**Home Smith machine: product brief**

**Who and why**
- For people who train alone at home: squats, bench presses and rows without a helper.
- A plate-loaded barbell on fixed vertical guides. The lifter can park it at many heights, and something catches it if a lift fails.

**Use**
- Plates: bore 50.4 to 51 mm, up to 450 mm across; sets go up to 100 kg.
- At least 250 mm of loading length a side, with the plates secured.
- Bar travel at least 1,050 mm; parking heights no more than 170 mm apart.
- Parks and frees without letting go: at most 20 mm of lift and 30° of wrist.
- Stores 40 kg of spare plates.

**Safety**
- Parked or caught, holds 2.5 times the rated load at rest without lasting bend.
- Empty, stays upright on a 10° slope.
- At least 20 mm for fingers between moving plates and frame.
- To ISO 20957.

**Size and delivery**
- Within 2,100 mm wide, 1,000 mm deep and 2,300 mm high.
- Mass without plates: 45 kg at most.
- Flat-packed, no piece over 2,300 mm; two adults build it with hand tools.
- Dry room or garage; no marks on the floor.

**Making and cost**
- 2,000 a year.
- Ex-works cost aim: €230.
- We make steel-tube fitness gear. Our lathe takes 1,000 mm, and welding hours are our bottleneck.

## Design

**Where the weight goes**

I start with the load. The plates weigh 100 kg, and I expect about 15 kg for the bar and all that moves with it. That is about 1,130 N, or 565 N a side when parked. A bar let go unevenly can land on one catch, so I rate each catch at 1,200 N. At rest everything in those paths must hold 2.5 times its load. I also allow a 100 N sideways shove at bar height and a 200 N knock from a plate against a storage peg.

The first choice is what guides the bar and what parks it. One tube a side could do both, but the bushes would then run over the edges of every parking slot. I separate the jobs: a smooth 25 mm rod guides, and a 76 mm upright, 170 mm behind it, carries. The parking places could be pegs welded to the uprights. Ten a side means twenty more welds on every machine, and welding is our bottleneck. Slots come out of the same laser cutting as the upright's lower end, so slots win.

There are ten slots at 150 mm. Each is 25 mm wide, with an 11 mm flat at the bottom for an 8 mm hook. The upright is S355 with a 2.5 mm wall. Under a fully loaded catch at 2.5 times, the mean pressure on the edge is 3,000 / (8 × 2.5) = 150 MPa. A 1.6 mm wall would see 234 MPa before counting the bending of the edge, which is too close to yield. This wall costs about 6 kg a machine.

For sliding I compare ball bushings on ground shafting with plain acetal bushes on polished, chromed tube. The cost aim decides for acetal. The bar's weight comes onto the carriage 68 mm behind the rod's axis and 45 mm outboard of it, 82 mm in all, and the bushes bear 138 mm apart, so the carriage would jam only at a friction coefficient of 138 / (2 × 82), about 0.84. The bore has 0.5 mm of play. One bush and one 48 × 2 mm tube serve carriages, catches, plate sleeves and peg sleeves: sixteen bushes a machine from one mould. At 48 mm the tube also enters the 50.4 mm plates.

**A bar that twists under its plates**

The lifter frees the bar by turning the wrists. If the whole bar turned, the plates would have to turn or slip: 981 N × 0.2 × 24 mm is 4.7 N·m. So I nest two bars. A solid 24.9 mm load bar in C45 carries the plates and does not turn. A 32 × 2 mm grip tube turns on it in PTFE-lined bushes, with a hook at each end. The twist falls to about 1,130 × 0.1 × 12.5 mm = 1.4 N·m.

Parked, the load bar overhangs its grip bushes by 212 mm to the middle of the plates: 491 × 212 / 1,516 mm³ = 69 MPa. In a squat the middle takes about 491 × 739 mm = 363 N·m, shared by grip and load bar, with an HDPE liner between them.

The grip assembly is longer than our lathe, so the knurled tube stops at 990 mm and a turned hub is welded to each end. The hooks are 8 mm S355 plate, laser cut and welded to the hubs. Each nose hangs almost 19 mm down behind the slot's edge, so weight keeps it in. At 14 mm of lift and 20° of twist it is clear, because the twist raises the nose too.

The load bar bends, and a stiff joint would cock the carriages on their rods. It therefore rocks on a level M8 screw in a 26.5 mm housing bore, which allows 0.026 rad; I estimate a slope of up to 0.015. The housing is 49 mm long, which puts the plates 31 mm outside the uprights.

**Catching it, and standing still**

Each catch is a short sleeve on the rod with a hook into the upright. If the hook simply hung there, 1,200 N would pull the rod rearward with 1,200 × 65 / 108 = 720 N. I give this hook a knee that bears on the upright, so it works as a bracket. An 8 mm rubber ring softens the landing.

The feet are 76 × 1.6 mm S235 tube, 725 mm long, in moulded rubber shoes. Their axis is 55 mm above the floor, which leaves 6 mm under the bolt heads. A flat-oval cross member, 70 × 35 mm, joins the uprights low down and bows 210 mm to the rear, clear of the lifter's feet. Two M10 bolts 122 mm apart hold each end; the 100 N shove, shared by both feet at the floor, gives 50 N × 1,782 mm = 89 N·m there, or about 730 N a bolt. Welded spacer tubes keep these bolts from crushing the uprights. A slim top bar ties the tops.

Spare plates lie over the rear of the feet, on vertical 25 mm pegs with a 48 mm sleeve. The pegs stand 322 mm back, so a 450 mm plate passes the cross member by 4 mm.

Most steel tube is sawn, drilled where needed and powder coated; the rods and the grip are chromed. Plate parts are laser cut, and curved where they lie on a tube. Rods are bent at 65 mm radius, above the carriage's reach. Bushes, caps, shoes and finger sheaths are moulded. Bolts, screws, washers, grip bushes and peg caps are bought.

**Order of assembly**

We weld and coat first, then snap in the bushes. Carriage, rubber ring and catch go onto each rod from its straight lower end. The rod is bolted to its upright, then upright, rod and peg to the foot. Shoes and catch hooks follow. The cross member and top bar join the two sides. The grip is hung between the carriages, the load bar is pushed through, and the cross screws go in from the rear. Plate sleeves, end screws, peg sleeves and spring collars come last.

**Check against the brief**

- Plates and loading length: met. The sleeve is 294 mm long, with about 270 mm left beside a collar.
- Travel: met, 1,190 mm with the catches in the lowest slots.
- Parking: met, 150 mm steps. The slot next above a catch is lost, because the bar lands 10 mm before reaching it; eight heights remain.
- Release: met, 14 mm and 20°. The hooks can come free from an estimated 12 mm and 8°. With a nose 5 mm shorter it would be about 7 mm, which is easier than I would like.
- Spare plates: met, 20 kg a side on 200 mm sleeves.
- 2.5 times the load at rest: missed by my estimate, and to be tested. If one catch takes it all, I expect about 0.06 mm of set in the slot's edge. Catch hook and slot flat must widen; how far has to be worked out.
- Slope, empty: met by calculation. The shoe's firm edge is 323 mm ahead of a centre of mass 1,060 mm up, about 17°. With 100 kg in the top slots it is only about 10°.
- Finger room: met beside the uprights, at 31 mm, but not yet shown higher up. The tightest place is almost 2 m up: in the top slots a 450 mm plate passes the top bar's bolt head at 20.4 mm as drawn. Bush play takes 0.25 mm of the 0.4 mm to spare and welding tolerances can take the rest, so the housing must grow by what they add up to. A housing 5 mm shorter would leave only 15 mm there.
- Size: met, 1,827 × 873 × 2,087 mm; 946 mm deep with 450 mm plates stored.
- Mass: missed, 53 kg against 45. The uprights' walls are the largest single cause, and I keep them for the slot edges. Even 1.6 mm walls would save only 6 of the 8 kg, so I ask the buyer: will 53 kg do, and on top of it what the buffers and stronger catches add?
- Flat pack: met. The longest piece is about 2,025 mm, and all site joints are screwed, pushed or clipped.
- Dry room or garage: met, the exposed steel is painted, plated or blackened.
- Floor marks and ISO 20957: to be tested.
- Cost: not costed. Before release the parts must be priced and the 32 welded joints timed, to set against the €230. Slots, plain bushes and the shared sleeve tube and bush serve it.

Two more problems remain open. A parked bar pulls each rod rearward with about 565 × 65 / 126 = 290 N, and I estimate 4 to 8 mm of bow at mid-height. With full round ends the carriage lugs would pass the uprights at 16 mm, and that bow takes up to 8 mm of it. So the ends are cut 13 mm short: the lugs pass at 28 mm, which leaves fingers 20 mm only if my estimate holds. The bow has to be measured under load, and the ends cut shorter if it is more. The catches are for a bar set down or dropped a little: I estimate 35 mm of free fall with 100 kg, and 100 mm would bend slot edges and rods. The instructions say to set them close under the lift. With slots 150 mm apart that is not always possible, and a press let go at arm's length falls about 400 mm, so I count the brief's catch for a failed lift as missed. Buffers alone cannot stop that: with a peak of 3,000 N on each catch, springy ones need 1,130 × 400 / (3,000 − 1,130) = 242 mm of stroke, only 140 mm of travel can be spared, and the lifter may lie just below. So catches, slot edges and rods must be strengthened as well, until drop tests show that they take a failed lift's whole fall on a short buffer in place of the rubber ring.

The model that follows has neither the buffers, the longer housings nor the wider, stronger catches, slot edges and rods. These must be worked out and tested before release, which also waits for the buyer's answer on the weight.

design.py (build123d, millimetres) builds the pieces and their assembly, and ends with product, the parts list, where each made piece names the folder of its shop programs. Its other words: bodies: what moves as one, the first standing still; joins: how the copies of a body hold; joints: a tree, each at 0 in the pose drawn; after: joints that move first; holds_by: the pair that keeps a setting, or hand, or load; stops: copies that meet at the end of a range; order: each copy with the way it comes from, and how far; show: about six seconds of the product at work; carries: the load of its use; yearly: how many are made in a year; spec: the ratings, loads, sizes and flows of such a product.

FILE: design.py
"""Mini Smith machine: a plate-loaded bar on two guide rods, parked by a twist of the wrists."""
from math import cos, radians, sin, sqrt, tan

from build123d import *


# Frame
SPAN = 1040  # between the uprights' centres
TUBE_D = 76
TUBE_R = TUBE_D / 2
UPRIGHT_T, FOOT_T = 2.5, 1.6  # walls
BORE_R, FOOT_BORE_R = TUBE_R - UPRIGHT_T, TUBE_R - FOOT_T
UPRIGHT_TOP = 2052
FOOT_Z, FOOT_FRONT, FOOT_REAR = 55, -325, 400
SLOT_W, SLOT_L, SLOT_PITCH, SLOTS, LOW_SLOT = 25, 50, 150, 10, 580
SLOT_EDGE, SLOT_R = 22, 6  # a flat for the hook's throat so far under a slot's centre, and its corners
PLATE_L, PLATE_T, PLATE_R = 150, 3, 4  # curved plates: length, thickness, corners
CLAMP_WRAP, SADDLE_WRAP = 96, 160  # degrees round the tube
BOLT_D, BOLT_PITCH, BOLT_HOLE, WASHER_T, LOCK_T = 10, 122, 11, 2, 2.2  # M10, tightened to 25 N m
CRUSH_D, CRUSH_T, CRUSH_L, CRUSH_HOLE = 14, 1.5, 74.5, 14.4  # tubes round the through bolts
CUT_PLAY, WELD_PLAY = 0.5, 0.4  # in laser-cut holes, and in sockets that are welded
CROSS_W, CROSS_H = 35, 70  # flat-oval tube
CROSS_T = 1.5
CROSS_Z, CROSS_BOW, CROSS_ANGLE, CROSS_BEND = 295, 210, 40, 120
CROSS_LEG = CROSS_BOW / sin(radians(CROSS_ANGLE))
COPE_R = TUBE_R + PLATE_T

# Guide rods, top bar and pegs pass through one wall of the frame tube and are bolted to the other
ROD_D, ROD_HOLE, PAINTED_HOLE = 25, 25.5, 26
ROD_T = 2.5
ROD_Y, ROD_TOP, ROD_BEND = -170, 2000, 65
TOP_BAR_Z = 1967
PEG_Y, PEG_TOP = 322, 360  # set back, so that a 450 mm plate passes the cross member by 4 mm
PLUG_D, PLUG_L, PLUG_PROUD = ROD_D - 2 * ROD_T - WELD_PLAY, 15, 6  # M10 weld plug
ROD_END = BORE_R - PLUG_PROUD  # past the frame tube's axis
ROD_BOTTOM = FOOT_Z - FOOT_BORE_R + PLUG_PROUD

# Sleeves: one tube, with the same bush in every end
SLEEVE_D = 48  # takes Olympic plates, bore 50.4
SLEEVE_T = 2
CARRIAGE_L, STOP_L, PLATE_SLEEVE_L, PEG_SLEEVE_L = 158, 98, 294, 200
SLEEVE_BORE = SLEEVE_D - 2 * SLEEVE_T
BUSH_BORE, BUSH_LAND, BORE_DRAFT, BUSH_L, BUSH_FLANGE = 25.5, 5, 1, 20, 3
TAB_W, TAB_R, BARB, BARB_AT = 5, 18.4, 0.8, 11  # a bush's snap tab
WINDOW_W, WINDOW_R, WINDOW_DRAFT = 9, 20.9, 2  # in the flange over the barb
BARB_HOLE, BARB_HOLE_AT = 7, BARB_AT + 2.3  # in the sleeve: pressing the barb in through it frees the bush

# Bar and carriages
BAR_Y, BAR_Z = -102, 1782
BAR_D, BAR_FIT, BAR_CHAMFER, BAR_TAP = 25, 0.1, 2, 16  # load bar: ground under size, tapped in each end
SCREW_D, SCREW_HOLE, SHOULDER_D, SHOULDER_L = 8, 8.2, 10, 10  # M8 cross screws and shoulder screws
CROSS_SCREW_L, CROSS_SCREW_AT, SCREW_HEAD, COUNTERSINK = 55, 25, 17.9, 20  # ISO 10642, from the rear
END_WASHER_D, END_WASHER_T = 40, 1.5  # keeps a plate sleeve on
GRIP_D, GRIP_T, KNURL_FROM, KNURL_TO, RING_W, RING_DEEP = 32, 2, 130, 330, 1.5, 0.2
GRIP_BUSH_D, GRIP_BUSH_L, GRIP_BUSH_FLANGE_D, GRIP_BUSH_FLANGE = 28, 11.5, 35, 1.5
LINER_D, LINER_T, LINER_PLAY = 27.5, 1, 0.5  # between grip and load bar
END_PLAY, SLEEVE_PLAY = 0.5, 1  # at each end of the grip, and along each plate sleeve
LUG_H, LUG_T, LUG_OUT = 100, 6, 14  # the lug stands outboard, so that the hook lines up with the slots
LUG_REACH = 37  # past the bar's axis, where the round end is cut off: fingers keep 20 mm to the upright though the rod bows
HOUSING_D, HOUSING_L = 56, 49  # long enough to leave fingers 20 mm between plates and the top bar's bolt heads
HOUSING_BORE, SPIGOT_D = 26.5, 40  # the bending bar may tilt 0.03 rad in the bore
FLANGE_D, FLANGE_T, CHAMFER = 64, 6, 1
LUG_X = SPAN / 2 + LUG_OUT + LUG_T
GRIP_END, HUB_D, HUB_SOCKET = 495, 36, 10  # the knurled tube ends in two hubs
HUB_END = LUG_X - LUG_T - END_PLAY - GRIP_BUSH_FLANGE
HUB_L = HUB_END - GRIP_END + HUB_SOCKET
LINER_END = HUB_END + GRIP_BUSH_FLANGE - GRIP_BUSH_L - LINER_PLAY
PLATE_SLEEVE_X = LUG_X + HOUSING_L + BUSH_FLANGE
BAR_END = PLATE_SLEEVE_X + PLATE_SLEEVE_L + BUSH_FLANGE + SLEEVE_PLAY

# Hooks and safety stops
HOOK_T, HOOK_HEAD, HOOK_CROWN, HOOK_BACK = 8, 21, 9, 17  # head: height over the throat, and its top's ends before the upright
# Radius of the eye; knee and shin as (gap to the upright, height over the pivot, radius); inner corner of the knee
BAR_HOOK = (24, (14, 22, 30), (3.5, 96, 30), (27, 50))
STOP_HOOK = (17, (0.5, 18, 12), (0.5, 45, 30), (37, 46))
THROAT, NOSE_DROP, NOSE_REACH, NOSE_BROW = 3.5, 24, 15, 1  # inside the upright
HOOK_SEAT_L = HUB_END - SPAN / 2 + HOOK_T / 2
STOP_Z, PIVOT_Y = 450, -102
SPACER_D, SPACER_T = 14, 1.8  # round the pivot bolt
EAR_H, EAR_T, EAR_GAP = 40, 4, 9  # welded 0.4 wider; the pivot bolt draws the ears onto the spacer
BUMPER_D, BUMPER_T, BUMPER_BORE = 47, 8, 26

# Mouldings
WALL, DRAFT, RIBS, RIB_T = 2.5, 0.6, 10, 1.8
LAND, LEAD_IN = 7, 0.6  # of a spigot that is pressed into a tube
BUSH_PRESS, CAP_SQUEEZE, SHOE_STRETCH, HANDLE_STRETCH = 0.1, 1.5, 3, 0.8  # interference across each seat
CAP_H, CAP_RIM, CAP_SPIGOT = 35, 2, 20
WELL_D, WELL_FLOOR, WELL_HOLE = 17.5, SHOULDER_L - 0.3, SHOULDER_D + 0.3  # for the end screw
SHOE_WALL, SHOE_DEEP, NECK_W = 6, 40, 62
SOLE_W, SOLE_L, SOLE_T, TOE_W, TOE_L = 104, 70, 10, 76, 114
POCKET_D, POCKET_X, POCKET_Z, POCKET_L = 12, 20, 13, 52  # in the shoe's neck

# Spring collars: diameter gripped, wire, leg, radius of the handle's loop, its return
BAR_COLLAR = (SLEEVE_D, 4, 85, 8, 26)
PEG_COLLAR = (ROD_D, 2.5, 68, 4.5, 16)
COLLAR_WIND, COLLAR_GAP, COLLAR_PINCH = 980, 0.3, 0.5
BAR_COLLAR_AT = ((-870, 112), (686, 66))  # along the bar, and turned about it
PEG_COLLAR_Z, PEG_COLLAR_TURN = 334, -78
HANDLE_WALL = 1.5

SIDES = (-1, 1)  # left, right
X, Y, Z = Vector(1, 0, 0), Vector(0, 1, 0), Vector(0, 0, 1)
UP = (Align.CENTER, Align.CENTER, Align.MIN)
DOWN = (Align.CENTER, Align.CENTER, Align.MAX)
SLOT_Z = [LOW_SLOT + k * SLOT_PITCH for k in range(SLOTS)]
PAIR = (-BOLT_PITCH / 2, BOLT_PITCH / 2)


def at(origin, z_dir, x_dir=None):
    return Plane(origin=origin, x_dir=x_dir, z_dir=z_dir).location


def clamp_way(side):
    """Outward along the bolts of the cross member."""
    return Vector(side * cos(radians(CROSS_ANGLE)), -sin(radians(CROSS_ANGLE)), 0)


def tube(d, wall, start, end):
    with BuildPart() as piece:
        with BuildSketch(Plane.XY.offset(start)):
            Circle(d / 2)
            Circle(d / 2 - wall, mode=Mode.SUBTRACT)
        extrude(amount=end - start)
    return piece.part


def socket_holes(*sockets):
    """Each is a point on the axis, a way out and a diameter: a tube comes in there, and is bolted to the far wall."""
    return [*sockets, *[(centre, -way, BOLT_HOLE) for centre, way, _ in sockets]]


def crush_holes(centres, way):
    return [(centre, k * way, CRUSH_HOLE) for centre in centres for k in SIDES]


def foot_holes():
    return crush_holes([y * Y for y in PAIR], Z) + socket_holes((ROD_Y * Y, Z, ROD_HOLE), (PEG_Y * Y, Z, PAINTED_HOLE))


def upright_holes(side):
    sockets = socket_holes((ROD_TOP * Z, -Y, ROD_HOLE), (TOP_BAR_Z * Z, -side * X, PAINTED_HOLE))
    return crush_holes([(CROSS_Z + z) * Z for z in PAIR], clamp_way(side)) + sockets


def slot_outline():
    with BuildSketch() as slot:
        SlotOverall(SLOT_L, SLOT_W, rotation=90)
        split(bisect_by=Plane((0, -SLOT_EDGE, 0), z_dir=Y))
        fillet(slot.vertices().group_by(Axis.Y)[0], SLOT_R)
    return slot.sketch


def make_foot():
    with BuildPart() as foot:
        add(tube(TUBE_D, FOOT_T, FOOT_FRONT, FOOT_REAR), rotation=(-90, 0, 0))
        for centre, way, d in foot_holes():
            with Locations(at(centre, way)):
                Cylinder(d / 2, TUBE_D, align=UP, mode=Mode.SUBTRACT)
    return foot.part


def make_upright(side):
    with BuildPart() as upright:
        add(tube(TUBE_D, UPRIGHT_T, FOOT_Z, UPRIGHT_TOP))
        with Locations(at((0, 0, FOOT_Z), (0, 1, 0))):  # cope for the saddle
            Cylinder(COPE_R, 2 * TUBE_D, mode=Mode.SUBTRACT)
        with BuildSketch(Plane.XZ):
            with Locations(*[(0, z) for z in SLOT_Z]):
                add(slot_outline())
        extrude(amount=TUBE_D, mode=Mode.SUBTRACT)
        for centre, way, d in upright_holes(side):
            with Locations(at(centre, way)):
                Cylinder(d / 2, TUBE_D, align=UP, mode=Mode.SUBTRACT)
    return upright.part


def curved_plate(wrap):
    """It lies on a frame tube along z, with its crown toward +x."""
    with BuildPart() as plate:
        with BuildSketch(Plane.XZ.rotated((0, 0, -wrap / 2))):
            with Locations((TUBE_R + PLATE_T / 2, 0)):
                Rectangle(PLATE_T, PLATE_L)
        revolve(revolution_arc=wrap)
        fillet([e for e in plate.edges() if abs(e.length - PLATE_T) < 0.01], PLATE_R)
        with Locations(*[at((0, 0, z), X) for z in PAIR]):
            Cylinder(BOLT_HOLE / 2, TUBE_D, align=UP, mode=Mode.SUBTRACT)
    return plate.part


def make_saddle():
    return curved_plate(SADDLE_WRAP)


def make_clamp_plate():
    return curved_plate(CLAMP_WRAP)


def make_cross_member():
    ends = [Vector(side * SPAN / 2, 0) for side in (-1, 1)]
    with BuildPart() as member:
        with BuildLine() as path:
            FilletPolyline(ends[0], ends[0] - clamp_way(-1) * CROSS_LEG, ends[1] - clamp_way(1) * CROSS_LEG, ends[1], radius=CROSS_BEND)
        with BuildSketch(Plane(ends[0], (0, 0, 1), -clamp_way(-1))):
            SlotOverall(CROSS_H, CROSS_W)
            SlotOverall(CROSS_H - 2 * CROSS_T, CROSS_W - 2 * CROSS_T, mode=Mode.SUBTRACT)
        sweep(path=path.line)
        with Locations(*ends):  # copes for the flanges
            Cylinder(COPE_R, 2 * CROSS_H, mode=Mode.SUBTRACT)
    return member.part


def make_top_bar():
    return tube(ROD_D, ROD_T, -SPAN / 2 - ROD_END, SPAN / 2 + ROD_END)


def make_guide_rod():
    with BuildPart() as rod:
        with BuildLine(Plane.YZ) as path:
            FilletPolyline((ROD_Y, ROD_BOTTOM), (ROD_Y, ROD_TOP), (ROD_END, ROD_TOP), radius=ROD_BEND)
        with BuildSketch(Plane((0, ROD_Y, ROD_BOTTOM))):
            Circle(ROD_D / 2)
            Circle(ROD_D / 2 - ROD_T, mode=Mode.SUBTRACT)
        sweep(path=path.line)
    return rod.part


def make_peg():
    return tube(ROD_D, ROD_T, ROD_BOTTOM, PEG_TOP)


def make_plug():
    """From a frame tube's axis: its domed end lies against the wall, under the bolt."""
    with BuildPart() as plug:
        add(tube(PLUG_D, (PLUG_D - BOLT_D) / 2, BORE_R - PLUG_L, BORE_R))
        Sphere(BORE_R, mode=Mode.INTERSECT)
    return plug.part


def make_crush_sleeve():
    """It is welded into both walls of a frame tube and dressed flush, so that the bolt cannot flatten the tube."""
    return tube(CRUSH_D, CRUSH_T, -CRUSH_L / 2, CRUSH_L / 2)


def make_sleeve(length):
    with BuildPart() as sleeve:
        add(tube(SLEEVE_D, SLEEVE_T, -length / 2, length / 2))
        with Locations(*[at(k * (length / 2 - BARB_HOLE_AT) * Z, Y) for k in SIDES]):
            Cylinder(BARB_HOLE / 2, SLEEVE_D, align=UP, mode=Mode.SUBTRACT)
    return sleeve.part


def barb_window():
    with BuildPart() as window:
        with BuildSketch(Plane.XY.offset(BUSH_FLANGE)):
            with Locations((0, WINDOW_R)):
                RectangleRounded(WINDOW_W, WINDOW_W, 1.5, align=(Align.CENTER, Align.MIN))
        extrude(amount=-BUSH_FLANGE - BARB_AT, taper=WINDOW_DRAFT)
    return window.part


def half_bore(way):
    """A bush bears on a land in its middle; from there the bore is drafted to each end."""
    r, length = BUSH_BORE / 2, BUSH_L / 2 + BUSH_FLANGE
    with BuildPart() as bore:
        with Locations(at(-BUSH_L / 2 * Z, way * Z)):
            Cylinder(r, BUSH_LAND / 2, align=UP)
            with Locations((0, 0, BUSH_LAND / 2)):
                Cone(r, r + length * tan(radians(BORE_DRAFT)), length, align=UP)
    return bore.part


def make_bush():
    """Its flange seats on a sleeve's end at z = 0, its ribs centre it, and its barb snaps into the sleeve's hole."""
    bore, seat, tip, rim = BUSH_BORE / 2, (SLEEVE_BORE + BUSH_PRESS) / 2, SLEEVE_BORE / 2 + BARB, SLEEVE_D / 2
    with BuildPart() as bush:
        with BuildSketch():
            Circle(bore + WALL)
            with PolarLocations(0, RIBS):
                Rectangle(rim, RIB_T, align=(Align.MIN, Align.CENTER))
        extrude(amount=-BUSH_L, taper=DRAFT)
        with BuildSketch(Plane.XZ):
            Polygon((0, 0), (0, -BUSH_L), (seat - LEAD_IN, -BUSH_L), (seat, -LAND), (seat, 0), align=None)
        revolve(mode=Mode.INTERSECT)
        with BuildSketch():  # snap tab
            with Locations((0, TAB_R)):
                Rectangle(TAB_W, rim - TAB_R, align=(Align.CENTER, Align.MIN))
        extrude(amount=-BUSH_L, taper=DRAFT)
        with BuildSketch(Plane.YZ):
            Polygon((tip, 0), (tip, -BARB_AT - 0.5), (WINDOW_R, -BUSH_L), (rim, -BUSH_L), (rim, 0), align=None)
        extrude(amount=TAB_W / 2, both=True, mode=Mode.SUBTRACT)
        Cylinder(rim, BUSH_FLANGE, align=UP)
        fillet(bush.edges().sort_by(Axis.Z)[-1], 1)
        add([barb_window(), half_bore(1), half_bore(-1)], mode=Mode.SUBTRACT)
    return bush.part


def lug(height, thickness, offset, pivot_y, hole):
    """A plate with a round end, whose square edge meets a sleeve so far off its middle."""
    root = ROD_Y + sqrt((SLEEVE_D / 2) ** 2 - offset ** 2) - pivot_y
    with BuildPart() as plate:
        with BuildSketch():
            with BuildLine():
                Polyline((0, height / 2), (root, height / 2), (root, -height / 2), (0, -height / 2))
                CenterArc((0, 0), height / 2, -90, 180)
            make_face()
            Circle(hole / 2, mode=Mode.SUBTRACT)
        extrude(amount=thickness)
    return plate.part


def make_carriage_lug():
    with BuildPart() as plate:
        add(lug(LUG_H, LUG_T, LUG_OUT, BAR_Y, SPIGOT_D + CUT_PLAY))
        with Locations((LUG_REACH, 0, 0)):
            Box(LUG_H, LUG_H, 3 * LUG_T, align=(Align.MIN, Align.CENTER, Align.CENTER), mode=Mode.SUBTRACT)
    return plate.part


def make_stop_ear():
    return lug(EAR_H, EAR_T, EAR_GAP / 2, PIVOT_Y, BOLT_HOLE)


def make_housing():
    """Its spigot passes through the lug; its flange is the plates' shoulder; the load bar rocks on its level cross screw."""
    with BuildPart() as housing:
        Cylinder(SPIGOT_D / 2, LUG_T, align=DOWN)
        Cylinder(HOUSING_D / 2, HOUSING_L, align=UP)
        with Locations((0, 0, HOUSING_L)):
            Cylinder(FLANGE_D / 2, FLANGE_T, align=DOWN)
        rims = housing.edges().filter_by(GeomType.CIRCLE).group_by(Axis.Z)
        chamfer(rims[0] + rims[-1], CHAMFER)
        Hole(HOUSING_BORE / 2)
        with Locations(at((HOUSING_D / 2, 0, CROSS_SCREW_AT), X)):
            CounterSinkHole(SCREW_HOLE / 2, COUNTERSINK / 2, HOUSING_D / 2, counter_sink_angle=90)
            Hole(SCREW_D / 2)
    return housing.part


def hook(pivot_y, pivot_z, slot_z, bore, eye_r, knee, shin, knee_in):
    """About its pivot, x toward the upright; the throat rests on a slot's flat.
    The ramp under the nose draws a half-entered hook home, and the slope over it turns an overlifted one out."""
    wall, seat = -TUBE_R - pivot_y, slot_z - SLOT_EDGE - pivot_z
    eye = Vector(eye_r - 3, 0).rotate(Axis.Z, -50)
    corners = [*[((wall - gap, height), radius) for gap, height, radius in (knee, shin)],
               ((wall - THROAT, seat), 3), ((wall + THROAT, seat), 1),
               ((wall + NOSE_REACH, seat - NOSE_DROP), 1.5), ((wall + NOSE_REACH, seat + NOSE_BROW), 8),
               ((wall - HOOK_CROWN, seat + HOOK_HEAD), 5), ((wall - HOOK_BACK, seat + HOOK_HEAD), 6), (knee_in, 25)]
    with BuildPart() as plate:
        with BuildSketch() as outline:
            Polygon(eye, *[point for point, _ in corners], -eye, align=None)
            for point, radius in corners:
                fillet(outline.vertices().sort_by_distance((*point, 0))[0], radius)
            Circle(eye_r)
            Circle((bore + CUT_PLAY) / 2, mode=Mode.SUBTRACT)
        extrude(amount=HOOK_T / 2, both=True)
    return plate.part


def make_bar_hook():
    return hook(BAR_Y, BAR_Z, SLOT_Z[-1], GRIP_D, *BAR_HOOK)


def make_stop_hook():
    """Under load its knee bears on the upright, so that it is a bracket and does not pull the guide rod over."""
    return hook(PIVOT_Y, STOP_Z, SLOT_Z[0], SPACER_D, *STOP_HOOK)


def make_spacer():
    """The pivot bolt clamps it between the ears, and the hook turns on it."""
    return tube(SPACER_D, SPACER_T, -EAR_GAP / 2, EAR_GAP / 2)


def make_grip():
    """Knurled between each pair of rings."""
    with BuildPart() as grip:
        add(tube(GRIP_D, GRIP_T, -GRIP_END, GRIP_END))
        with BuildSketch(Plane.XZ):
            with Locations(*[(GRIP_D / 2, side * z) for side in (-1, 1) for z in (KNURL_FROM, KNURL_TO)]):
                Rectangle(2 * RING_DEEP, RING_W)
        revolve(mode=Mode.SUBTRACT)
    return grip.part


def make_hub():
    """From its outer face at z = 0: the seat of a hook, and a socket for the grip."""
    with BuildPart() as hub:
        Cylinder(GRIP_D / 2, HUB_L, align=DOWN)
        with Locations((0, 0, -HUB_L)):
            Cylinder(HUB_D / 2, HUB_L - HOOK_SEAT_L, align=UP)
            Cylinder((GRIP_D + WELD_PLAY) / 2, HUB_SOCKET, align=UP, mode=Mode.SUBTRACT)
        CounterSinkHole(GRIP_BUSH_D / 2, GRIP_BUSH_D / 2 + CHAMFER, counter_sink_angle=90)
    return hub.part


def make_liner():
    """The bending grip and load bar bear on it, and it leads the bar's tip to the far bush."""
    return tube(LINER_D, LINER_T, -LINER_END, LINER_END)


def make_load_bar():
    with BuildPart() as bar:
        Cylinder((BAR_D - BAR_FIT) / 2, 2 * BAR_END)
        chamfer(bar.edges().filter_by(GeomType.CIRCLE), BAR_CHAMFER)
        with Locations(*[at(side * (LUG_X + CROSS_SCREW_AT) * Z, X) for side in SIDES]):
            Cylinder(SCREW_HOLE / 2, 2 * BAR_D, mode=Mode.SUBTRACT)
        with Locations(*[at((0, 0, side * BAR_END), (0, 0, side)) for side in (-1, 1)]):
            Hole(SCREW_D / 2, BAR_TAP)
    return bar.part


def make_bumper():
    return tube(BUMPER_D, (BUMPER_D - BUMPER_BORE) / 2, 0, BUMPER_T)


def make_top_cap():
    """Two ramped rings on its spigot grip the upright's bore."""
    seat = BORE_R + CAP_SQUEEZE / 2
    bore, rings = seat - WALL, [(seat - step, 3 * step - z) for z in (2 * LAND, LAND) for step in (0, LEAD_IN)]
    with BuildPart() as cap:
        with BuildSketch(Plane.XZ):
            with BuildLine():
                Polyline((bore, 0), (bore + 0.4, -CAP_SPIGOT), (seat - 2 * LEAD_IN, -CAP_SPIGOT), *rings, (seat, 0), (TUBE_R, 0), (TUBE_R, CAP_RIM))
                TangentArc((0, CAP_H), (TUBE_R, CAP_RIM), tangent=(1, 0))
                Line((0, CAP_H), (0, CAP_H - WALL))
                TangentArc((0, CAP_H - WALL), (bore, 0), tangent=(1, 0))
            make_face()
        revolve()
    return cap.part


def make_end_cap():
    """A trim dome whose stem is captive on the shoulder screw; its skirt hides the end washer."""
    r, well, hole, under = SLEEVE_D / 2, WELL_D / 2, WELL_HOLE / 2, WELL_FLOOR - WALL
    with BuildPart() as cap:
        with BuildSketch(Plane.XZ) as section:
            Circle(r)
            Circle(r - WALL, mode=Mode.SUBTRACT)
            Polygon((0, 0), (hole + WALL, 0), (hole + WALL + 0.1, under), (well + RIB_T, under), (well + RIB_T + 0.3, r - 3), (0, r - 3), align=None)
            Polygon((hole, 0), (r, 0), (r, r), (well + 0.5, r), (well, WELL_FLOOR), (hole + 0.1, WELL_FLOOR), align=None, mode=Mode.INTERSECT)
            fillet([section.vertices().sort_by_distance(corner)[0] for corner in ((well, WELL_FLOOR, 0), (well + RIB_T, r - 6, 0))], 0.6)
        revolve()
        add(tube(SLEEVE_D, WALL, -END_WASHER_T, 0))
    return cap.part

def make_shoe():
    """Its mouth at y = 0, its toe toward -y, its sole on the floor."""
    r = TUBE_R + SHOE_WALL
    with BuildPart() as shoe:
        with BuildSketch() as sole:
            Rectangle(SOLE_W, SOLE_L, align=(Align.CENTER, Align.MAX))
            fillet(sole.vertices().group_by(Axis.Y)[0], 12)
            with Locations((0, -TOE_L)):
                SlotOverall(TOE_L - 10, TOE_W, rotation=90, align=(Align.MIN, Align.CENTER))
        extrude(amount=SOLE_T)
        fillet(shoe.edges().group_by(Axis.Z)[-1].filter_by(lambda e: e.center().Y < -1), 4)
        with BuildSketch():  # neck
            Rectangle(NECK_W, SHOE_DEEP, align=(Align.CENTER, Align.MAX))
            with Locations((0, -SHOE_DEEP)):
                Circle(NECK_W / 2)
        extrude(amount=FOOT_Z)
        for radius, ball, mode in ((r, r, Mode.ADD), (TUBE_R - SHOE_STRETCH / 2, TUBE_R - 2, Mode.SUBTRACT)):  # dome, then socket
            with BuildSketch(Plane((0, -SHOE_DEEP, FOOT_Z), Y, X)):
                Circle(ball)
                Rectangle(ball, ball, align=(Align.MAX, Align.MIN), mode=Mode.INTERSECT)
                Rectangle(SHOE_DEEP, radius, align=Align.MIN)
            revolve(axis=Axis((0, 0, FOOT_Z), Y), mode=mode)
        with BuildSketch(Plane.XZ):  # pockets that keep the walls even
            with Locations((-POCKET_X, POCKET_Z), (POCKET_X, POCKET_Z)):
                Circle(POCKET_D / 2)
        extrude(amount=POCKET_L, mode=Mode.SUBTRACT)
    return shoe.part


def collar_coil(gripped, wire):
    """The coil's centre line, and a plane at the root of each leg: x along the leg, y back over the coil."""
    pitch, r = wire + COLLAR_GAP, (gripped + wire - COLLAR_PINCH) / 2
    height = pitch * COLLAR_WIND / 360
    coil = Edge.make_helix(pitch, height, r).moved(Location((0, 0, -height / 2), (0, 0, -COLLAR_WIND / 2)))
    return coil, [Rot(0, 0, k * COLLAR_WIND / 2) * at((r, 0, k * height / 2), -X, k * Y) for k in (-1, 1)]


def make_collar(gripped, wire, leg, loop, back):
    """A coil about z with crossed legs: squeezing the handles opens it."""
    coil, roots = collar_coil(gripped, wire)
    with BuildLine() as handle:
        Line((0, 0), (leg, 0))
        CenterArc((leg, loop), loop, -90, 180)
        Line((leg, 2 * loop), (leg - back, 2 * loop))
    path = Wire([coil, *[root * edge for root in roots for edge in handle.edges()]])
    with BuildPart() as collar:
        with BuildSketch(Plane(path @ 0, z_dir=path % 0)):
            Circle(wire / 2)
        sweep(path=path)
    return collar.part


def make_handle():
    """A soft sheath over the loop of a small collar, along z from its mouth."""
    _, wire, _, loop, back = PEG_COLLAR
    width, length = 2 * loop + wire - HANDLE_STRETCH, back + loop + wire / 2
    with BuildPart() as handle:
        with BuildSketch():
            SlotOverall(width + 2 * HANDLE_WALL, wire + 2 * HANDLE_WALL)
        extrude(amount=length + HANDLE_WALL + 1)
        fillet(handle.edges().group_by(Axis.Z)[-1], 2)
        with BuildSketch():
            SlotOverall(width, wire)
        extrude(amount=length, mode=Mode.SUBTRACT)
    return handle.part


# Bought parts
def hexagon(flats, height):
    with BuildPart() as head:
        with BuildSketch():
            RegularPolygon(flats / 2, 6, major_radius=False)
        extrude(amount=height)
        Cone(flats / 2 + height * 1.7, flats / 2, height, align=UP, mode=Mode.INTERSECT)
    return head.part


def make_bolt(length):
    with BuildPart() as bolt:  # ISO 4017 M10
        add(hexagon(16, 6.4))
        Cylinder(BOLT_D / 2, length, align=DOWN)
    return bolt.part


def make_nut():
    with BuildPart() as nut:  # ISO 7040 M10
        add(hexagon(16, 8.4))
        with Locations((0, 0, 8.4)):
            Cone(7.5, 6.4, 3, align=UP)
        Hole(BOLT_D / 2)
    return nut.part


def make_saddle_washer(radius):
    with BuildPart() as washer:  # hollowed for a frame tube or a curved plate along x
        add(tube(20, 4.75, -WASHER_T, WASHER_T))
        with Locations(at((0, 0, -radius), (1, 0, 0))):
            Cylinder(radius, TUBE_D, mode=Mode.SUBTRACT)
    return washer.part


def key_socket(top):
    with BuildPart() as socket:
        with BuildSketch(Plane.XY.offset(top)):
            RegularPolygon(2.5, 6, major_radius=False)
        extrude(amount=-3.5)
    return socket.part


def make_cross_screw():
    with BuildPart() as screw:  # ISO 10642 M8
        Cylinder(SCREW_D / 2, CROSS_SCREW_L, align=DOWN)
        Cone(SCREW_D / 2, SCREW_HEAD / 2, (SCREW_HEAD - SCREW_D) / 2, align=DOWN)
        add(key_socket(0), mode=Mode.SUBTRACT)
    return screw.part


def make_end_screw():
    with BuildPart() as screw:  # ISO 7379, from the end of its shoulder
        Cylinder(SCREW_D / 2, 13, align=DOWN)
        add(tube(SCREW_D, (SCREW_D - 6.25) / 2, -2.8, 0), mode=Mode.SUBTRACT)
        Cylinder(SHOULDER_D / 2, SHOULDER_L, align=UP)
        with Locations((0, 0, SHOULDER_L)):
            Cylinder(8, 7, align=UP)
        add(key_socket(SHOULDER_L + 7), mode=Mode.SUBTRACT)
    return screw.part


def make_lock_washer():
    with BuildPart() as washer:  # DIN 127 B M10, pressed flat
        add(tube(18.1, 3.5, 0, LOCK_T))
        with Locations(Location((9, 0, LOCK_T / 2), (30, 0, 0))):
            Box(9, 0.5, 4 * LOCK_T, mode=Mode.SUBTRACT)
    return washer.part


def make_grip_bush():
    with BuildPart() as bush:  # steel backed, lined with PTFE
        Cylinder(GRIP_BUSH_FLANGE_D / 2, GRIP_BUSH_FLANGE, align=UP)
        Cylinder(GRIP_BUSH_D / 2, GRIP_BUSH_L - GRIP_BUSH_FLANGE, align=DOWN)
        Hole(BAR_D / 2)
    return bush.part


def make_peg_cap():
    with BuildPart() as cap:  # tube plug; its ribs are larger than the bore, and are drawn squeezed
        Cylinder(ROD_D / 2, 4, align=UP)
        fillet(cap.edges().sort_by(Axis.Z)[-1], 1.6)
        add(tube(ROD_D - 2 * ROD_T - 2.4, 1.6, -13, 0))
        for k in range(1, 5):
            add(tube(ROD_D - 2 * ROD_T, 2, -2.8 * k, 0.9 - 2.8 * k))
    return cap.part


def on(side, y, z):
    return Vector(side * SPAN / 2, y, z)


if __name__ == "__main__":
    foot, shoe, saddle, clamp_plate, rod = make_foot(), make_shoe(), make_saddle(), make_clamp_plate(), make_guide_rod()
    plug, peg, bush, top_cap, end_cap = make_plug(), make_peg(), make_bush(), make_top_cap(), make_end_cap()
    carriage_lug, housing, ear, spacer, bumper = make_carriage_lug(), make_housing(), make_stop_ear(), make_spacer(), make_bumper()
    bar_hook, stop_hook, grip_bush, peg_cap = make_bar_hook(), make_stop_hook(), make_grip_bush(), make_peg_cap()
    carriage_sleeve, stop_sleeve, plate_sleeve, peg_sleeve = map(make_sleeve, (CARRIAGE_L, STOP_L, PLATE_SLEEVE_L, PEG_SLEEVE_L))
    bar_collar, peg_collar, handle, hub = make_collar(*BAR_COLLAR), make_collar(*PEG_COLLAR), make_handle(), make_hub()
    long_bolt, end_bolt, pivot_bolt, nut = make_bolt(100), make_bolt(20), make_bolt(35), make_nut()
    washer, lock_washer, saddle_washer = tube(20, 4.75, 0, WASHER_T), make_lock_washer(), make_saddle_washer(TUBE_R)
    plate_washer, end_washer = make_saddle_washer(COPE_R), tube(END_WASHER_D, (END_WASHER_D - 8.4) / 2, 0, END_WASHER_T)
    cross_screw, end_screw, crush_sleeve = make_cross_screw(), make_end_screw(), make_crush_sleeve()

    def on_bar(x, side):
        return at((side * x, BAR_Y, BAR_Z), side * X, Y)

    def mouths(places, length):
        return [p * at(k * length / 2 * Z, k * Z, k * X) for p in places for k in (-1, 1)]

    carriages = [Pos(on(s, ROD_Y, BAR_Z)) for s in SIDES]
    stops = [Pos(on(s, ROD_Y, STOP_Z)) for s in SIDES]
    plate_sleeves = [on_bar(-s * (PLATE_SLEEVE_X + PLATE_SLEEVE_L / 2), -1) for s in SIDES]
    peg_sleeves = [Pos(on(s, PEG_Y, FOOT_Z + TUBE_R + BUSH_FLANGE + PEG_SLEEVE_L / 2)) for s in SIDES]
    housings = [at((s * LUG_X, BAR_Y, BAR_Z), s * X, Y) for s in SIDES]
    pivots = [at(on(s, PIVOT_Y, STOP_Z), s * X, Y) for s in SIDES]
    peg_collars = [Location(on(s, PEG_Y, PEG_COLLAR_Z), (0, 0, PEG_COLLAR_TURN)) for s in SIDES]
    handle_at = at((PEG_COLLAR[2] - PEG_COLLAR[4], PEG_COLLAR[3], 0), X, Y)
    # Bolt axes start on a frame tube's axis, and point to the head
    clamp_axes = [at(on(s, 0, CROSS_Z + z), clamp_way(s), Z) for s in SIDES for z in PAIR]
    saddle_axes = [at(on(s, y, FOOT_Z), -Z, Y) for s in SIDES for y in PAIR]
    end_axes = [at(on(s, 0, ROD_TOP), Y, Z) for s in SIDES] + [at(on(s, 0, TOP_BAR_Z), s * X, Z) for s in SIDES]
    end_axes += [at(on(s, y, FOOT_Z), -Z, Y) for y in (ROD_Y, PEG_Y) for s in SIDES]
    far, cheek = at(-COPE_R * Z, -Z, X), EAR_GAP / 2 + EAR_T

    assembly = Compound(children=[
        *[Pos(on(s, 0, FOOT_Z)) * foot for s in SIDES],  # Foot
        *[Location(on(s, y, 0), (0, 0, turn)) * shoe for s in SIDES for y, turn in ((FOOT_FRONT + SHOE_DEEP, 0), (FOOT_REAR - SHOE_DEEP, 180))],  # Shoe
        Pos(on(-1, 0, 0)) * make_upright(-1),  # Left upright-1
        Pos(on(1, 0, 0)) * make_upright(1),  # Right upright-1
        *[at(on(s, 0, FOOT_Z), Y, Z) * saddle for s in SIDES],  # Saddle
        *[Pos(on(s, 0, UPRIGHT_TOP)) * top_cap for s in SIDES],  # Top cap
        Pos(0, 0, CROSS_Z) * make_cross_member(),  # Cross member-1
        *[at(on(s, 0, CROSS_Z), Z, -clamp_way(s)) * clamp_plate for s in SIDES],  # Flange
        *[at(on(s, 0, CROSS_Z), Z, clamp_way(s)) * clamp_plate for s in SIDES],  # Backing plate
        at((0, 0, TOP_BAR_Z), X) * make_top_bar(),  # Top bar-1
        *[Pos(on(s, 0, 0)) * rod for s in SIDES],  # Guide rod
        *[Pos(on(s, PEG_Y, 0)) * peg for s in SIDES],  # Peg
        *[p * Pos(0, 0, r - BORE_R) * plug for p, r in zip(end_axes, 4 * [BORE_R] + 4 * [FOOT_BORE_R])],  # Plug
        *[p * crush_sleeve for p in clamp_axes + saddle_axes],  # Crush sleeve
        *[Pos(on(s, PEG_Y, PEG_TOP)) * peg_cap for s in SIDES],  # Peg cap
        *[p * peg_sleeve for p in peg_sleeves],  # Peg sleeve
        *[p * bush for p in mouths(peg_sleeves, PEG_SLEEVE_L)],  # Peg bush
        *[p * peg_collar for p in peg_collars],  # Peg collar
        *[p * end * handle_at * handle for p in peg_collars for end in collar_coil(*PEG_COLLAR[:2])[1]],  # Handle
        *[p * carriage_sleeve for p in carriages],  # Carriage sleeve
        *[p * bush for p in mouths(carriages, CARRIAGE_L)],  # Carriage bush
        *[on_bar(LUG_X - LUG_T, s) * carriage_lug for s in SIDES],  # Carriage lug
        *[p * housing for p in housings],  # Housing
        *[p * at(((HOUSING_D - COUNTERSINK + SCREW_HEAD) / 2, 0, CROSS_SCREW_AT), X) * cross_screw for p in housings],  # Cross screw
        on_bar(0, 1) * make_load_bar(),  # Load bar-1
        on_bar(0, 1) * make_grip(),  # Grip-1
        on_bar(0, 1) * make_liner(),  # Liner-1
        *[on_bar(HUB_END, s) * hub for s in SIDES],  # Hub
        *[on_bar(HUB_END, s) * grip_bush for s in SIDES],  # Grip bush
        *[on_bar(s * SPAN / 2, 1) * bar_hook for s in SIDES],  # Bar hook
        *[p * plate_sleeve for p in plate_sleeves],  # Plate sleeve
        *[p * bush for p in mouths(plate_sleeves, PLATE_SLEEVE_L)],  # Sleeve bush
        *[on_bar(BAR_END, s) * end_washer for s in SIDES],  # End washer
        *[on_bar(BAR_END + END_WASHER_T, s) * end_cap for s in SIDES],  # End cap
        *[on_bar(BAR_END + END_WASHER_T, s) * end_screw for s in SIDES],  # End screw
        *[on_bar(x, 1) * Rot(0, 0, turn) * bar_collar for x, turn in BAR_COLLAR_AT],  # Bar collar
        *[p * stop_sleeve for p in stops],  # Stop sleeve
        *[p * bush for p in mouths(stops, STOP_L)],  # Stop bush
        *[p * Pos(0, 0, STOP_L / 2 + BUSH_FLANGE) * bumper for p in stops],  # Bumper
        *[p * Pos(0, 0, z) * ear for p in pivots for z in (-cheek, EAR_GAP / 2)],  # Stop ear
        *[at(on(s, PIVOT_Y, STOP_Z), X, Y) * stop_hook for s in SIDES],  # Stop hook
        *[p * spacer for p in pivots],  # Spacer
        *[p * washer for p in mouths(pivots, 2 * cheek)],  # Pivot washer
        *[p * Pos(0, 0, cheek + WASHER_T) * pivot_bolt for p in pivots],  # Pivot bolt
        *[p * at(-(cheek + WASHER_T) * Z, -Z) * nut for p in pivots],  # Pivot nut
        *[p * Pos(0, 0, COPE_R + WASHER_T) * long_bolt for p in clamp_axes],  # Clamp bolt
        *[p * Pos(0, 0, TUBE_R + WASHER_T + LOCK_T) * long_bolt for p in saddle_axes],  # Saddle bolt
        *[p * Pos(0, 0, TUBE_R + WASHER_T + LOCK_T) * end_bolt for p in end_axes],  # End bolt
        *[p * Pos(0, 0, TUBE_R) * saddle_washer for p in end_axes + saddle_axes],  # Saddle washer
        *[p * Pos(0, 0, TUBE_R + WASHER_T) * lock_washer for p in end_axes + saddle_axes],  # Lock washer
        *[p * Pos(0, 0, COPE_R) * plate_washer for p in clamp_axes],  # Head washer
        *[p * far * plate_washer for p in clamp_axes + saddle_axes],  # Nut washer
        *[p * far * Pos(0, 0, WASHER_T) * nut for p in clamp_axes + saddle_axes],  # Nut
    ])


def made(folder, finish, material="mild steel S235", **more):
    return {"folder": folder, "material": material, "finish": finish, **more}


def put(name, way=None, travel=60):
    return {"put": [name], **({"from": way, "travel": travel} if way else {})}


def group(name, *steps):
    return {"group": name, "steps": steps}


def both(*names):
    return [f"{name}-{n}" for name in names for n in (1, 2)]


def two(name, n):
    """The two copies on side n."""
    return [f"{name}-{2 * n - 1}", f"{name}-{2 * n}"]


YELLOW, RED, BLACK, PLASTIC = "#e8b820 paint", "#c8182c paint", "black paint", "black plastic"
S355 = "structural steel S355"
HALVES = ((1, -1, "Left upright-1"), (2, 1, "Right upright-1"))  # number, side, upright
LIFT, TWIST, SWING = 14, 20, 11  # frees a hook: mm up, then degrees toward the user for the bar and for a stop
STROKE = BAR_Z - CARRIAGE_L / 2 - (STOP_Z + STOP_L / 2) - 2 * BUSH_FLANGE - BUMPER_T
STOP_DROP = STOP_Z - STOP_L / 2 - BUSH_FLANGE - FOOT_Z - TUBE_R
HEADROOM, FULL_TWIST, FULL_SWING = 48.8, 39.3, 44.7  # where a hook meets its guide rod
LEAN, STOP_LEAN = -1.7, -0.6  # where a lifted bar hook or stop hook falls against its upright
UNHOOK = [NOSE_DROP * Z, -(NOSE_REACH + 1) * Y]  # straight out, without a twist


def side_joins(n, upright):
    """All welds are MIG, made before coating; those on plugs and crush sleeves are dressed flush.
    Collars let go when their handles are squeezed."""
    welds = [(upright, f"Saddle-{n}"), ("Cross member-1", f"Flange-{n}"), ("Grip-1", f"Hub-{n}"), (f"Hub-{n}", f"Bar hook-{n}"),
             (f"Guide rod-{n}", f"Plug-{n}"), ("Top bar-1", f"Plug-{n + 2}"), (f"Guide rod-{n}", f"Plug-{n + 4}"), (f"Peg-{n}", f"Plug-{n + 6}"),
             (f"Carriage sleeve-{n}", f"Carriage lug-{n}"), (f"Carriage lug-{n}", f"Housing-{n}"),
             *[(f"Stop sleeve-{n}", ear) for ear in two("Stop ear", n)],
             *[(upright, copy) for copy in two("Crush sleeve", n)], *[(f"Foot-{n}", copy) for copy in two("Crush sleeve", n + 2)]]
    seats = {"Carriage bush": "Carriage sleeve", "Stop bush": "Stop sleeve", "Sleeve bush": "Plate sleeve", "Peg bush": "Peg sleeve"}
    presses = [(f"Top cap-{n}", upright), (f"Peg cap-{n}", f"Peg-{n}"), (f"Grip bush-{n}", f"Hub-{n}"),
               *[(copy, f"Foot-{n}") for copy in two("Shoe", n)], *[(copy, f"Peg collar-{n}") for copy in two("Handle", n)]]
    return [*[[*pair, "weld"] for pair in welds], *[[*pair, "press"] for pair in presses],
            *[[copy, f"{seat}-{n}", "snap"] for name, seat in seats.items() for copy in two(name, n)],
            [f"Bar collar-{n}", f"Plate sleeve-{n}", "clamp"], [f"Peg collar-{n}", f"Peg-{n}", "clamp"],
            [f"Bumper-{n}", f"Stop bush-{2 * n}", "rests"], [f"Peg bush-{2 * n - 1}", f"Foot-{n}", "rests"]]  # a peg sleeve also turns and lifts off


def bushes(name, n, way=Z):
    return [put(copy, k * way) for copy, k in zip(two(name, n), SIDES)]


def washers(k, way):
    return [put(f"Saddle washer-{k}", way), put(f"Lock washer-{k}", way)]


def end_bolt_steps(k, way):
    return [*washers(k, way), put(f"End bolt-{k}", way)]


def side_steps(n, s, upright):
    """One side of the frame, with all that rides on its rod."""
    pair = (2 * n - 1, 2 * n)
    return [
        group(f"carriage {n}", put(f"Carriage sleeve-{n}"), put(f"Carriage lug-{n}", Y), put(f"Housing-{n}", s * X), *bushes("Carriage bush", n)),
        group(f"stop {n}", put(f"Stop sleeve-{n}"), *[put(ear, Y) for ear in two("Stop ear", n)], *bushes("Stop bush", n)),
        group(f"rod {n}", put(f"Guide rod-{n}"), put(f"Plug-{n}", Y), put(f"Plug-{n + 4}", -Z),
              put(f"@carriage {n}", -Z, 1900), put(f"Bumper-{n}", -Z, 550), put(f"@stop {n}", -Z, 550)),
        group(f"stop hook {n}", put(f"Stop hook-{n}"), put(f"Spacer-{n}", X)),
        group(f"peg {n}", put(f"Peg-{n}"), put(f"Plug-{n + 6}", -Z), put(f"Peg cap-{n}", Z)),
        group(f"foot {n}", put(f"Foot-{n}"), *[put(f"Crush sleeve-{k + 4}", Z, 80) for k in pair]),
        group(f"side {n}", put(upright), put(f"Saddle-{n}", -Z), *[put(f"Crush sleeve-{k}", clamp_way(s), 80) for k in pair],
              put(f"Top cap-{n}", Z), put(f"@rod {n}", -Y, 90), *end_bolt_steps(n, Y),
              put(f"@foot {n}", -Z, 90), *end_bolt_steps(n + 4, -Z), put(f"@peg {n}", Z, 90), *end_bolt_steps(n + 6, -Z),
              *[step for k in pair for step in (*washers(k + 8, -Z), put(f"Saddle bolt-{k}", -Z, 110),
                                                put(f"Nut washer-{k + 4}", Z), put(f"Nut-{k + 4}", Z))],
              *bushes("Shoe", n, Y),
              {"put": [f"@stop hook {n}"], "path": [*UNHOOK, 45 * Z, s * 80 * X]}, put(f"Pivot washer-{2 * n}", s * X), put(f"Pivot bolt-{n}", s * X),
              put(f"Pivot washer-{2 * n - 1}", -s * X), put(f"Pivot nut-{n}", -s * X)),
    ]


def frame_bolt_steps(n, s):
    way = clamp_way(s)
    return [put(f"Backing plate-{n}", way), *end_bolt_steps(n + 2, s * X),
            *[step for k in (2 * n - 1, 2 * n) for step in (put(f"Head washer-{k}", way), put(f"Clamp bolt-{k}", way, 110),
                                                            put(f"Nut washer-{k}", -way), put(f"Nut-{k}", -way))]]


def fitting_steps(n, s):
    """Sleeves and collars of one side."""
    legs = [(Rot(0, 0, PEG_COLLAR_TURN) * root).x_axis.direction for root in collar_coil(*PEG_COLLAR[:2])[1]]
    return [
        put(f"Cross screw-{n}", Y, 57),
        group(f"plate sleeve {n}", put(f"Plate sleeve-{n}"), *bushes("Sleeve bush", n, -X)), put(f"@plate sleeve {n}", s * X, 330),
        *[put(f"{name}-{n}", s * X) for name in ("End washer", "End cap", "End screw")], put(f"Bar collar-{n}", s * X, 260),
        group(f"peg sleeve {n}", put(f"Peg sleeve-{n}"), *bushes("Peg bush", n)), put(f"@peg sleeve {n}", Z, 300),
        group(f"peg collar {n}", put(f"Peg collar-{n}"), *map(put, two("Handle", n), legs)), put(f"@peg collar {n}", Z),
    ]


product = {
    "name": "Mini Smith machine",
    "yearly": 2000,
    "pieces": {
        "Foot": made("foot", YELLOW),
        "Left upright": made("left_upright", YELLOW, S355),
        "Right upright": made("right_upright", YELLOW, S355),
        "Saddle": made("saddle", YELLOW),
        "Cross member": made("cross_member", YELLOW),
        "Flange": made("clamp_plate", YELLOW),
        "Backing plate": made("clamp_plate", BLACK),  # the flange's plate, but coated loose
        "Top bar": made("top_bar", YELLOW, S355),
        "Guide rod": made("guide_rod", "chrome", S355),
        "Peg": made("peg", BLACK, S355),
        "Plug": made("plug", "steel", "cold-heading steel C10C"),
        "Crush sleeve": made("crush_sleeve", YELLOW, S355),
        "Carriage sleeve": made("carriage_sleeve", RED, S355),
        "Carriage lug": made("carriage_lug", RED),
        "Housing": made("housing", RED),
        "Stop sleeve": made("stop_sleeve", RED, S355),
        "Stop ear": made("stop_ear", RED),
        "Spacer": made("spacer", "zinc steel", S355),
        "Stop hook": made("stop_hook", "chrome", S355),
        "Bar hook": made("bar_hook", "chrome", S355),
        "Grip": made("grip", "chrome", S355),
        "Hub": made("hub", "chrome"),
        "Liner": made("liner", PLASTIC, "HDPE"),
        "Load bar": made("load_bar", "blackened steel", "steel C45"),
        "Plate sleeve": made("plate_sleeve", BLACK, S355),
        "Peg sleeve": made("peg_sleeve", BLACK, S355),
        **{name: made("bush", PLASTIC, "acetal (POM)") for name in ("Carriage bush", "Stop bush", "Sleeve bush", "Peg bush")},
        "Top cap": made("top_cap", PLASTIC, "TPE"),
        "End cap": made("end_cap", PLASTIC, "PP"),
        "Shoe": made("shoe", "black rubber", "rubber"),
        "Bumper": made("bumper", "black rubber", "rubber"),
        "Handle": made("handle", PLASTIC, "TPE"),
        "Bar collar": made("bar_collar", "chrome", "spring steel", flexible=True),
        "Peg collar": made("peg_collar", "chrome", "spring steel", flexible=True),
        "Grip bush": {"bought": "flanged composite bush 25 x 28 x 11.5, flange 35", "material": "mild steel strip with sintered bronze and PTFE lining",
                      "finish": "tin-plated steel", "grams": 14.7},
        "Peg cap": {"bought": "tube end plug or cap, plug for tube dia. 25 x 1-2.5", "material": "polyethylene", "finish": PLASTIC, "grams": 2.9},
        "Saddle washer": {"bought": "saddle washer M10 for 76 mm tube", "material": "steel", "finish": "zinc steel", "grams": 4},
        "Clamp bolt": {"bought": "ISO4017 M10x100"},
        "Saddle bolt": {"bought": "ISO4017 M10x100"},
        "End bolt": {"bought": "ISO4017 M10x20"},
        "Pivot bolt": {"bought": "ISO4017 M10x35"},
        "Nut": {"bought": "ISO7040 M10"},
        "Pivot nut": {"bought": "ISO7040 M10"},
        **{name: {"bought": "saddle washer M10 for 82 mm tube", "material": "steel", "finish": "zinc steel", "grams": 4} for name in ("Head washer", "Nut washer")},
        "Pivot washer": {"bought": "ISO7089 M10"},
        "Lock washer": {"bought": "spring lock washer M10, DIN 127 B, 10.2 x 18.1 x 2.2", "material": "zinc steel", "finish": "zinc steel", "grams": 2.6},
        "End washer": {"bought": "large or penny washer M8, 40 x 1.5, zinc steel", "material": "mild steel", "finish": "zinc steel", "grams": 14.1},
        # End screws and cross screws go in with medium threadlocker
        "End screw": {"bought": "shoulder screw 10 x 10, M8, ISO 7379, 12.9", "material": "alloy steel 12.9", "finish": "blackened steel", "grams": 20.4,
                      "threads": [{"male": True, "d": SCREW_D, "pitch": 1.25, "from": [0, 0, -2.8], "to": [0, 0, -13]}]},

        "Cross screw": {"bought": "ISO10642 M8x55", "finish": "zinc steel"},
    },
    "bodies": {
        "frame": [],
        "bar": ["Load bar-1", *both("Carriage sleeve", "Carriage lug", "Housing", "Cross screw", "End washer", "End cap", "End screw"),
                *two("Carriage bush", 1), *two("Carriage bush", 2)],
        **{f"plate sleeve {n}": [f"Plate sleeve-{n}", f"Bar collar-{n}", *two("Sleeve bush", n)] for n in (1, 2)},
        "grip": ["Grip-1", "Liner-1", *both("Hub", "Grip bush", "Bar hook")],
        **{f"stop {n}": [f"Stop sleeve-{n}", f"Bumper-{n}", f"Spacer-{n}", f"Pivot bolt-{n}", f"Pivot nut-{n}", *two("Pivot washer", n),
                         *two("Stop ear", n), *two("Stop bush", n)] for n in (1, 2)},
        **{f"stop hook {n}": [f"Stop hook-{n}"] for n in (1, 2)},
    },
    "joins": [join for n, _, upright in HALVES for join in side_joins(n, upright)],
    "joints": [
        {"name": "lift", "type": "slide", "on": "frame", "moves": "bar", "at": on(1, ROD_Y, BAR_Z), "axis": Z,
         "range": [-STROKE, HEADROOM], "after": {"twist": TWIST}, "holds_by": ["Bar hook-2", "Right upright-1"]},
        {"name": "twist", "type": "hinge", "on": "bar", "moves": "grip", "at": [0, BAR_Y, BAR_Z], "axis": X,
         "range": [LEAN, FULL_TWIST], "after": {"lift": LIFT}, "holds_by": "hand"},
        *[{"name": f"spin {n}", "type": "hinge", "on": "bar", "moves": f"plate sleeve {n}", "at": [s * PLATE_SLEEVE_X, BAR_Y, BAR_Z], "axis": X,
           "holds_by": "hand"} for n, s, _ in HALVES],
        # Unhooked, a stop also swivels on its rod
        *[{"name": f"set stop {n}", "type": "slide", "on": "frame", "moves": f"stop {n}", "at": on(s, ROD_Y, STOP_Z), "axis": Z,
           "range": [-STOP_DROP, STROKE], "after": {f"unhook stop {n}": SWING}, "holds_by": [f"Stop hook-{n}", upright]} for n, s, upright in HALVES],
        *[{"name": f"unhook stop {n}", "type": "hinge", "on": f"stop {n}", "moves": f"stop hook {n}", "at": on(s, PIVOT_Y, STOP_Z), "axis": X,
           "range": [STOP_LEAN, FULL_SWING], "after": {f"set stop {n}": LIFT}, "holds_by": "hand"} for n, s, _ in HALVES],
    ],
    "stops": [{"joint": "lift", "at": -STROKE, "between": ["Carriage bush-3", "Bumper-2"]},
              {"joint": "lift", "at": HEADROOM, "between": ["Bar hook-2", "Guide rod-2"]},
              {"joint": "twist", "at": LEAN, "between": ["Bar hook-2", "Right upright-1"]},
              {"joint": "twist", "at": FULL_TWIST, "between": ["Bar hook-2", "Guide rod-2"]}],
    "order": [
        *[step for half in HALVES for step in side_steps(*half)],
        group("cross member", put("Cross member-1"), *[put(f"Flange-{n}", clamp_way(s)) for n, s, _ in HALVES]),
        group("top bar", put("Top bar-1"), put("Plug-3", -X), put("Plug-4", X)),
        group("hook bar", put("Grip-1"), *[put(f"{name}-{n}", s * X) for name in ("Hub", "Bar hook") for n, s, _ in HALVES],
              put("Liner-1", X, 1100), *bushes("Grip bush", 1, X)),
        put("@side 1"), put("@cross member", X, 90), put("@top bar", X, 90), put("@side 2", X, 120),
        *frame_bolt_steps(1, -1), *frame_bolt_steps(2, 1),
        {"put": ["@hook bar"], "path": [*UNHOOK, -400 * Z, 1200 * X]}, put("Load bar-1", X, 1500),
        *fitting_steps(1, -1), *fitting_steps(2, 1),
    ],
    "show": [{"move": {"lift": LIFT}, "seconds": 0.4}, {"move": {"twist": TWIST}, "seconds": 0.5},
             {"move": {"lift": -800}, "seconds": 2}, {"move": {"lift": LIFT}, "seconds": 2},
             {"move": {"twist": 0}, "seconds": 0.5}, {"move": {"lift": 0}, "seconds": 0.4}],
    "carries": [{"on": both("Plate sleeve"), "newtons": 1000}],
    "spec": {"size": [1830, 875, 2090], "grams": 53000,
             "loads": [{"on": copy, "newtons": 1200, "way": -Z} for copy in both("Bumper")]},  # the loaded bar, let go on the stops
}
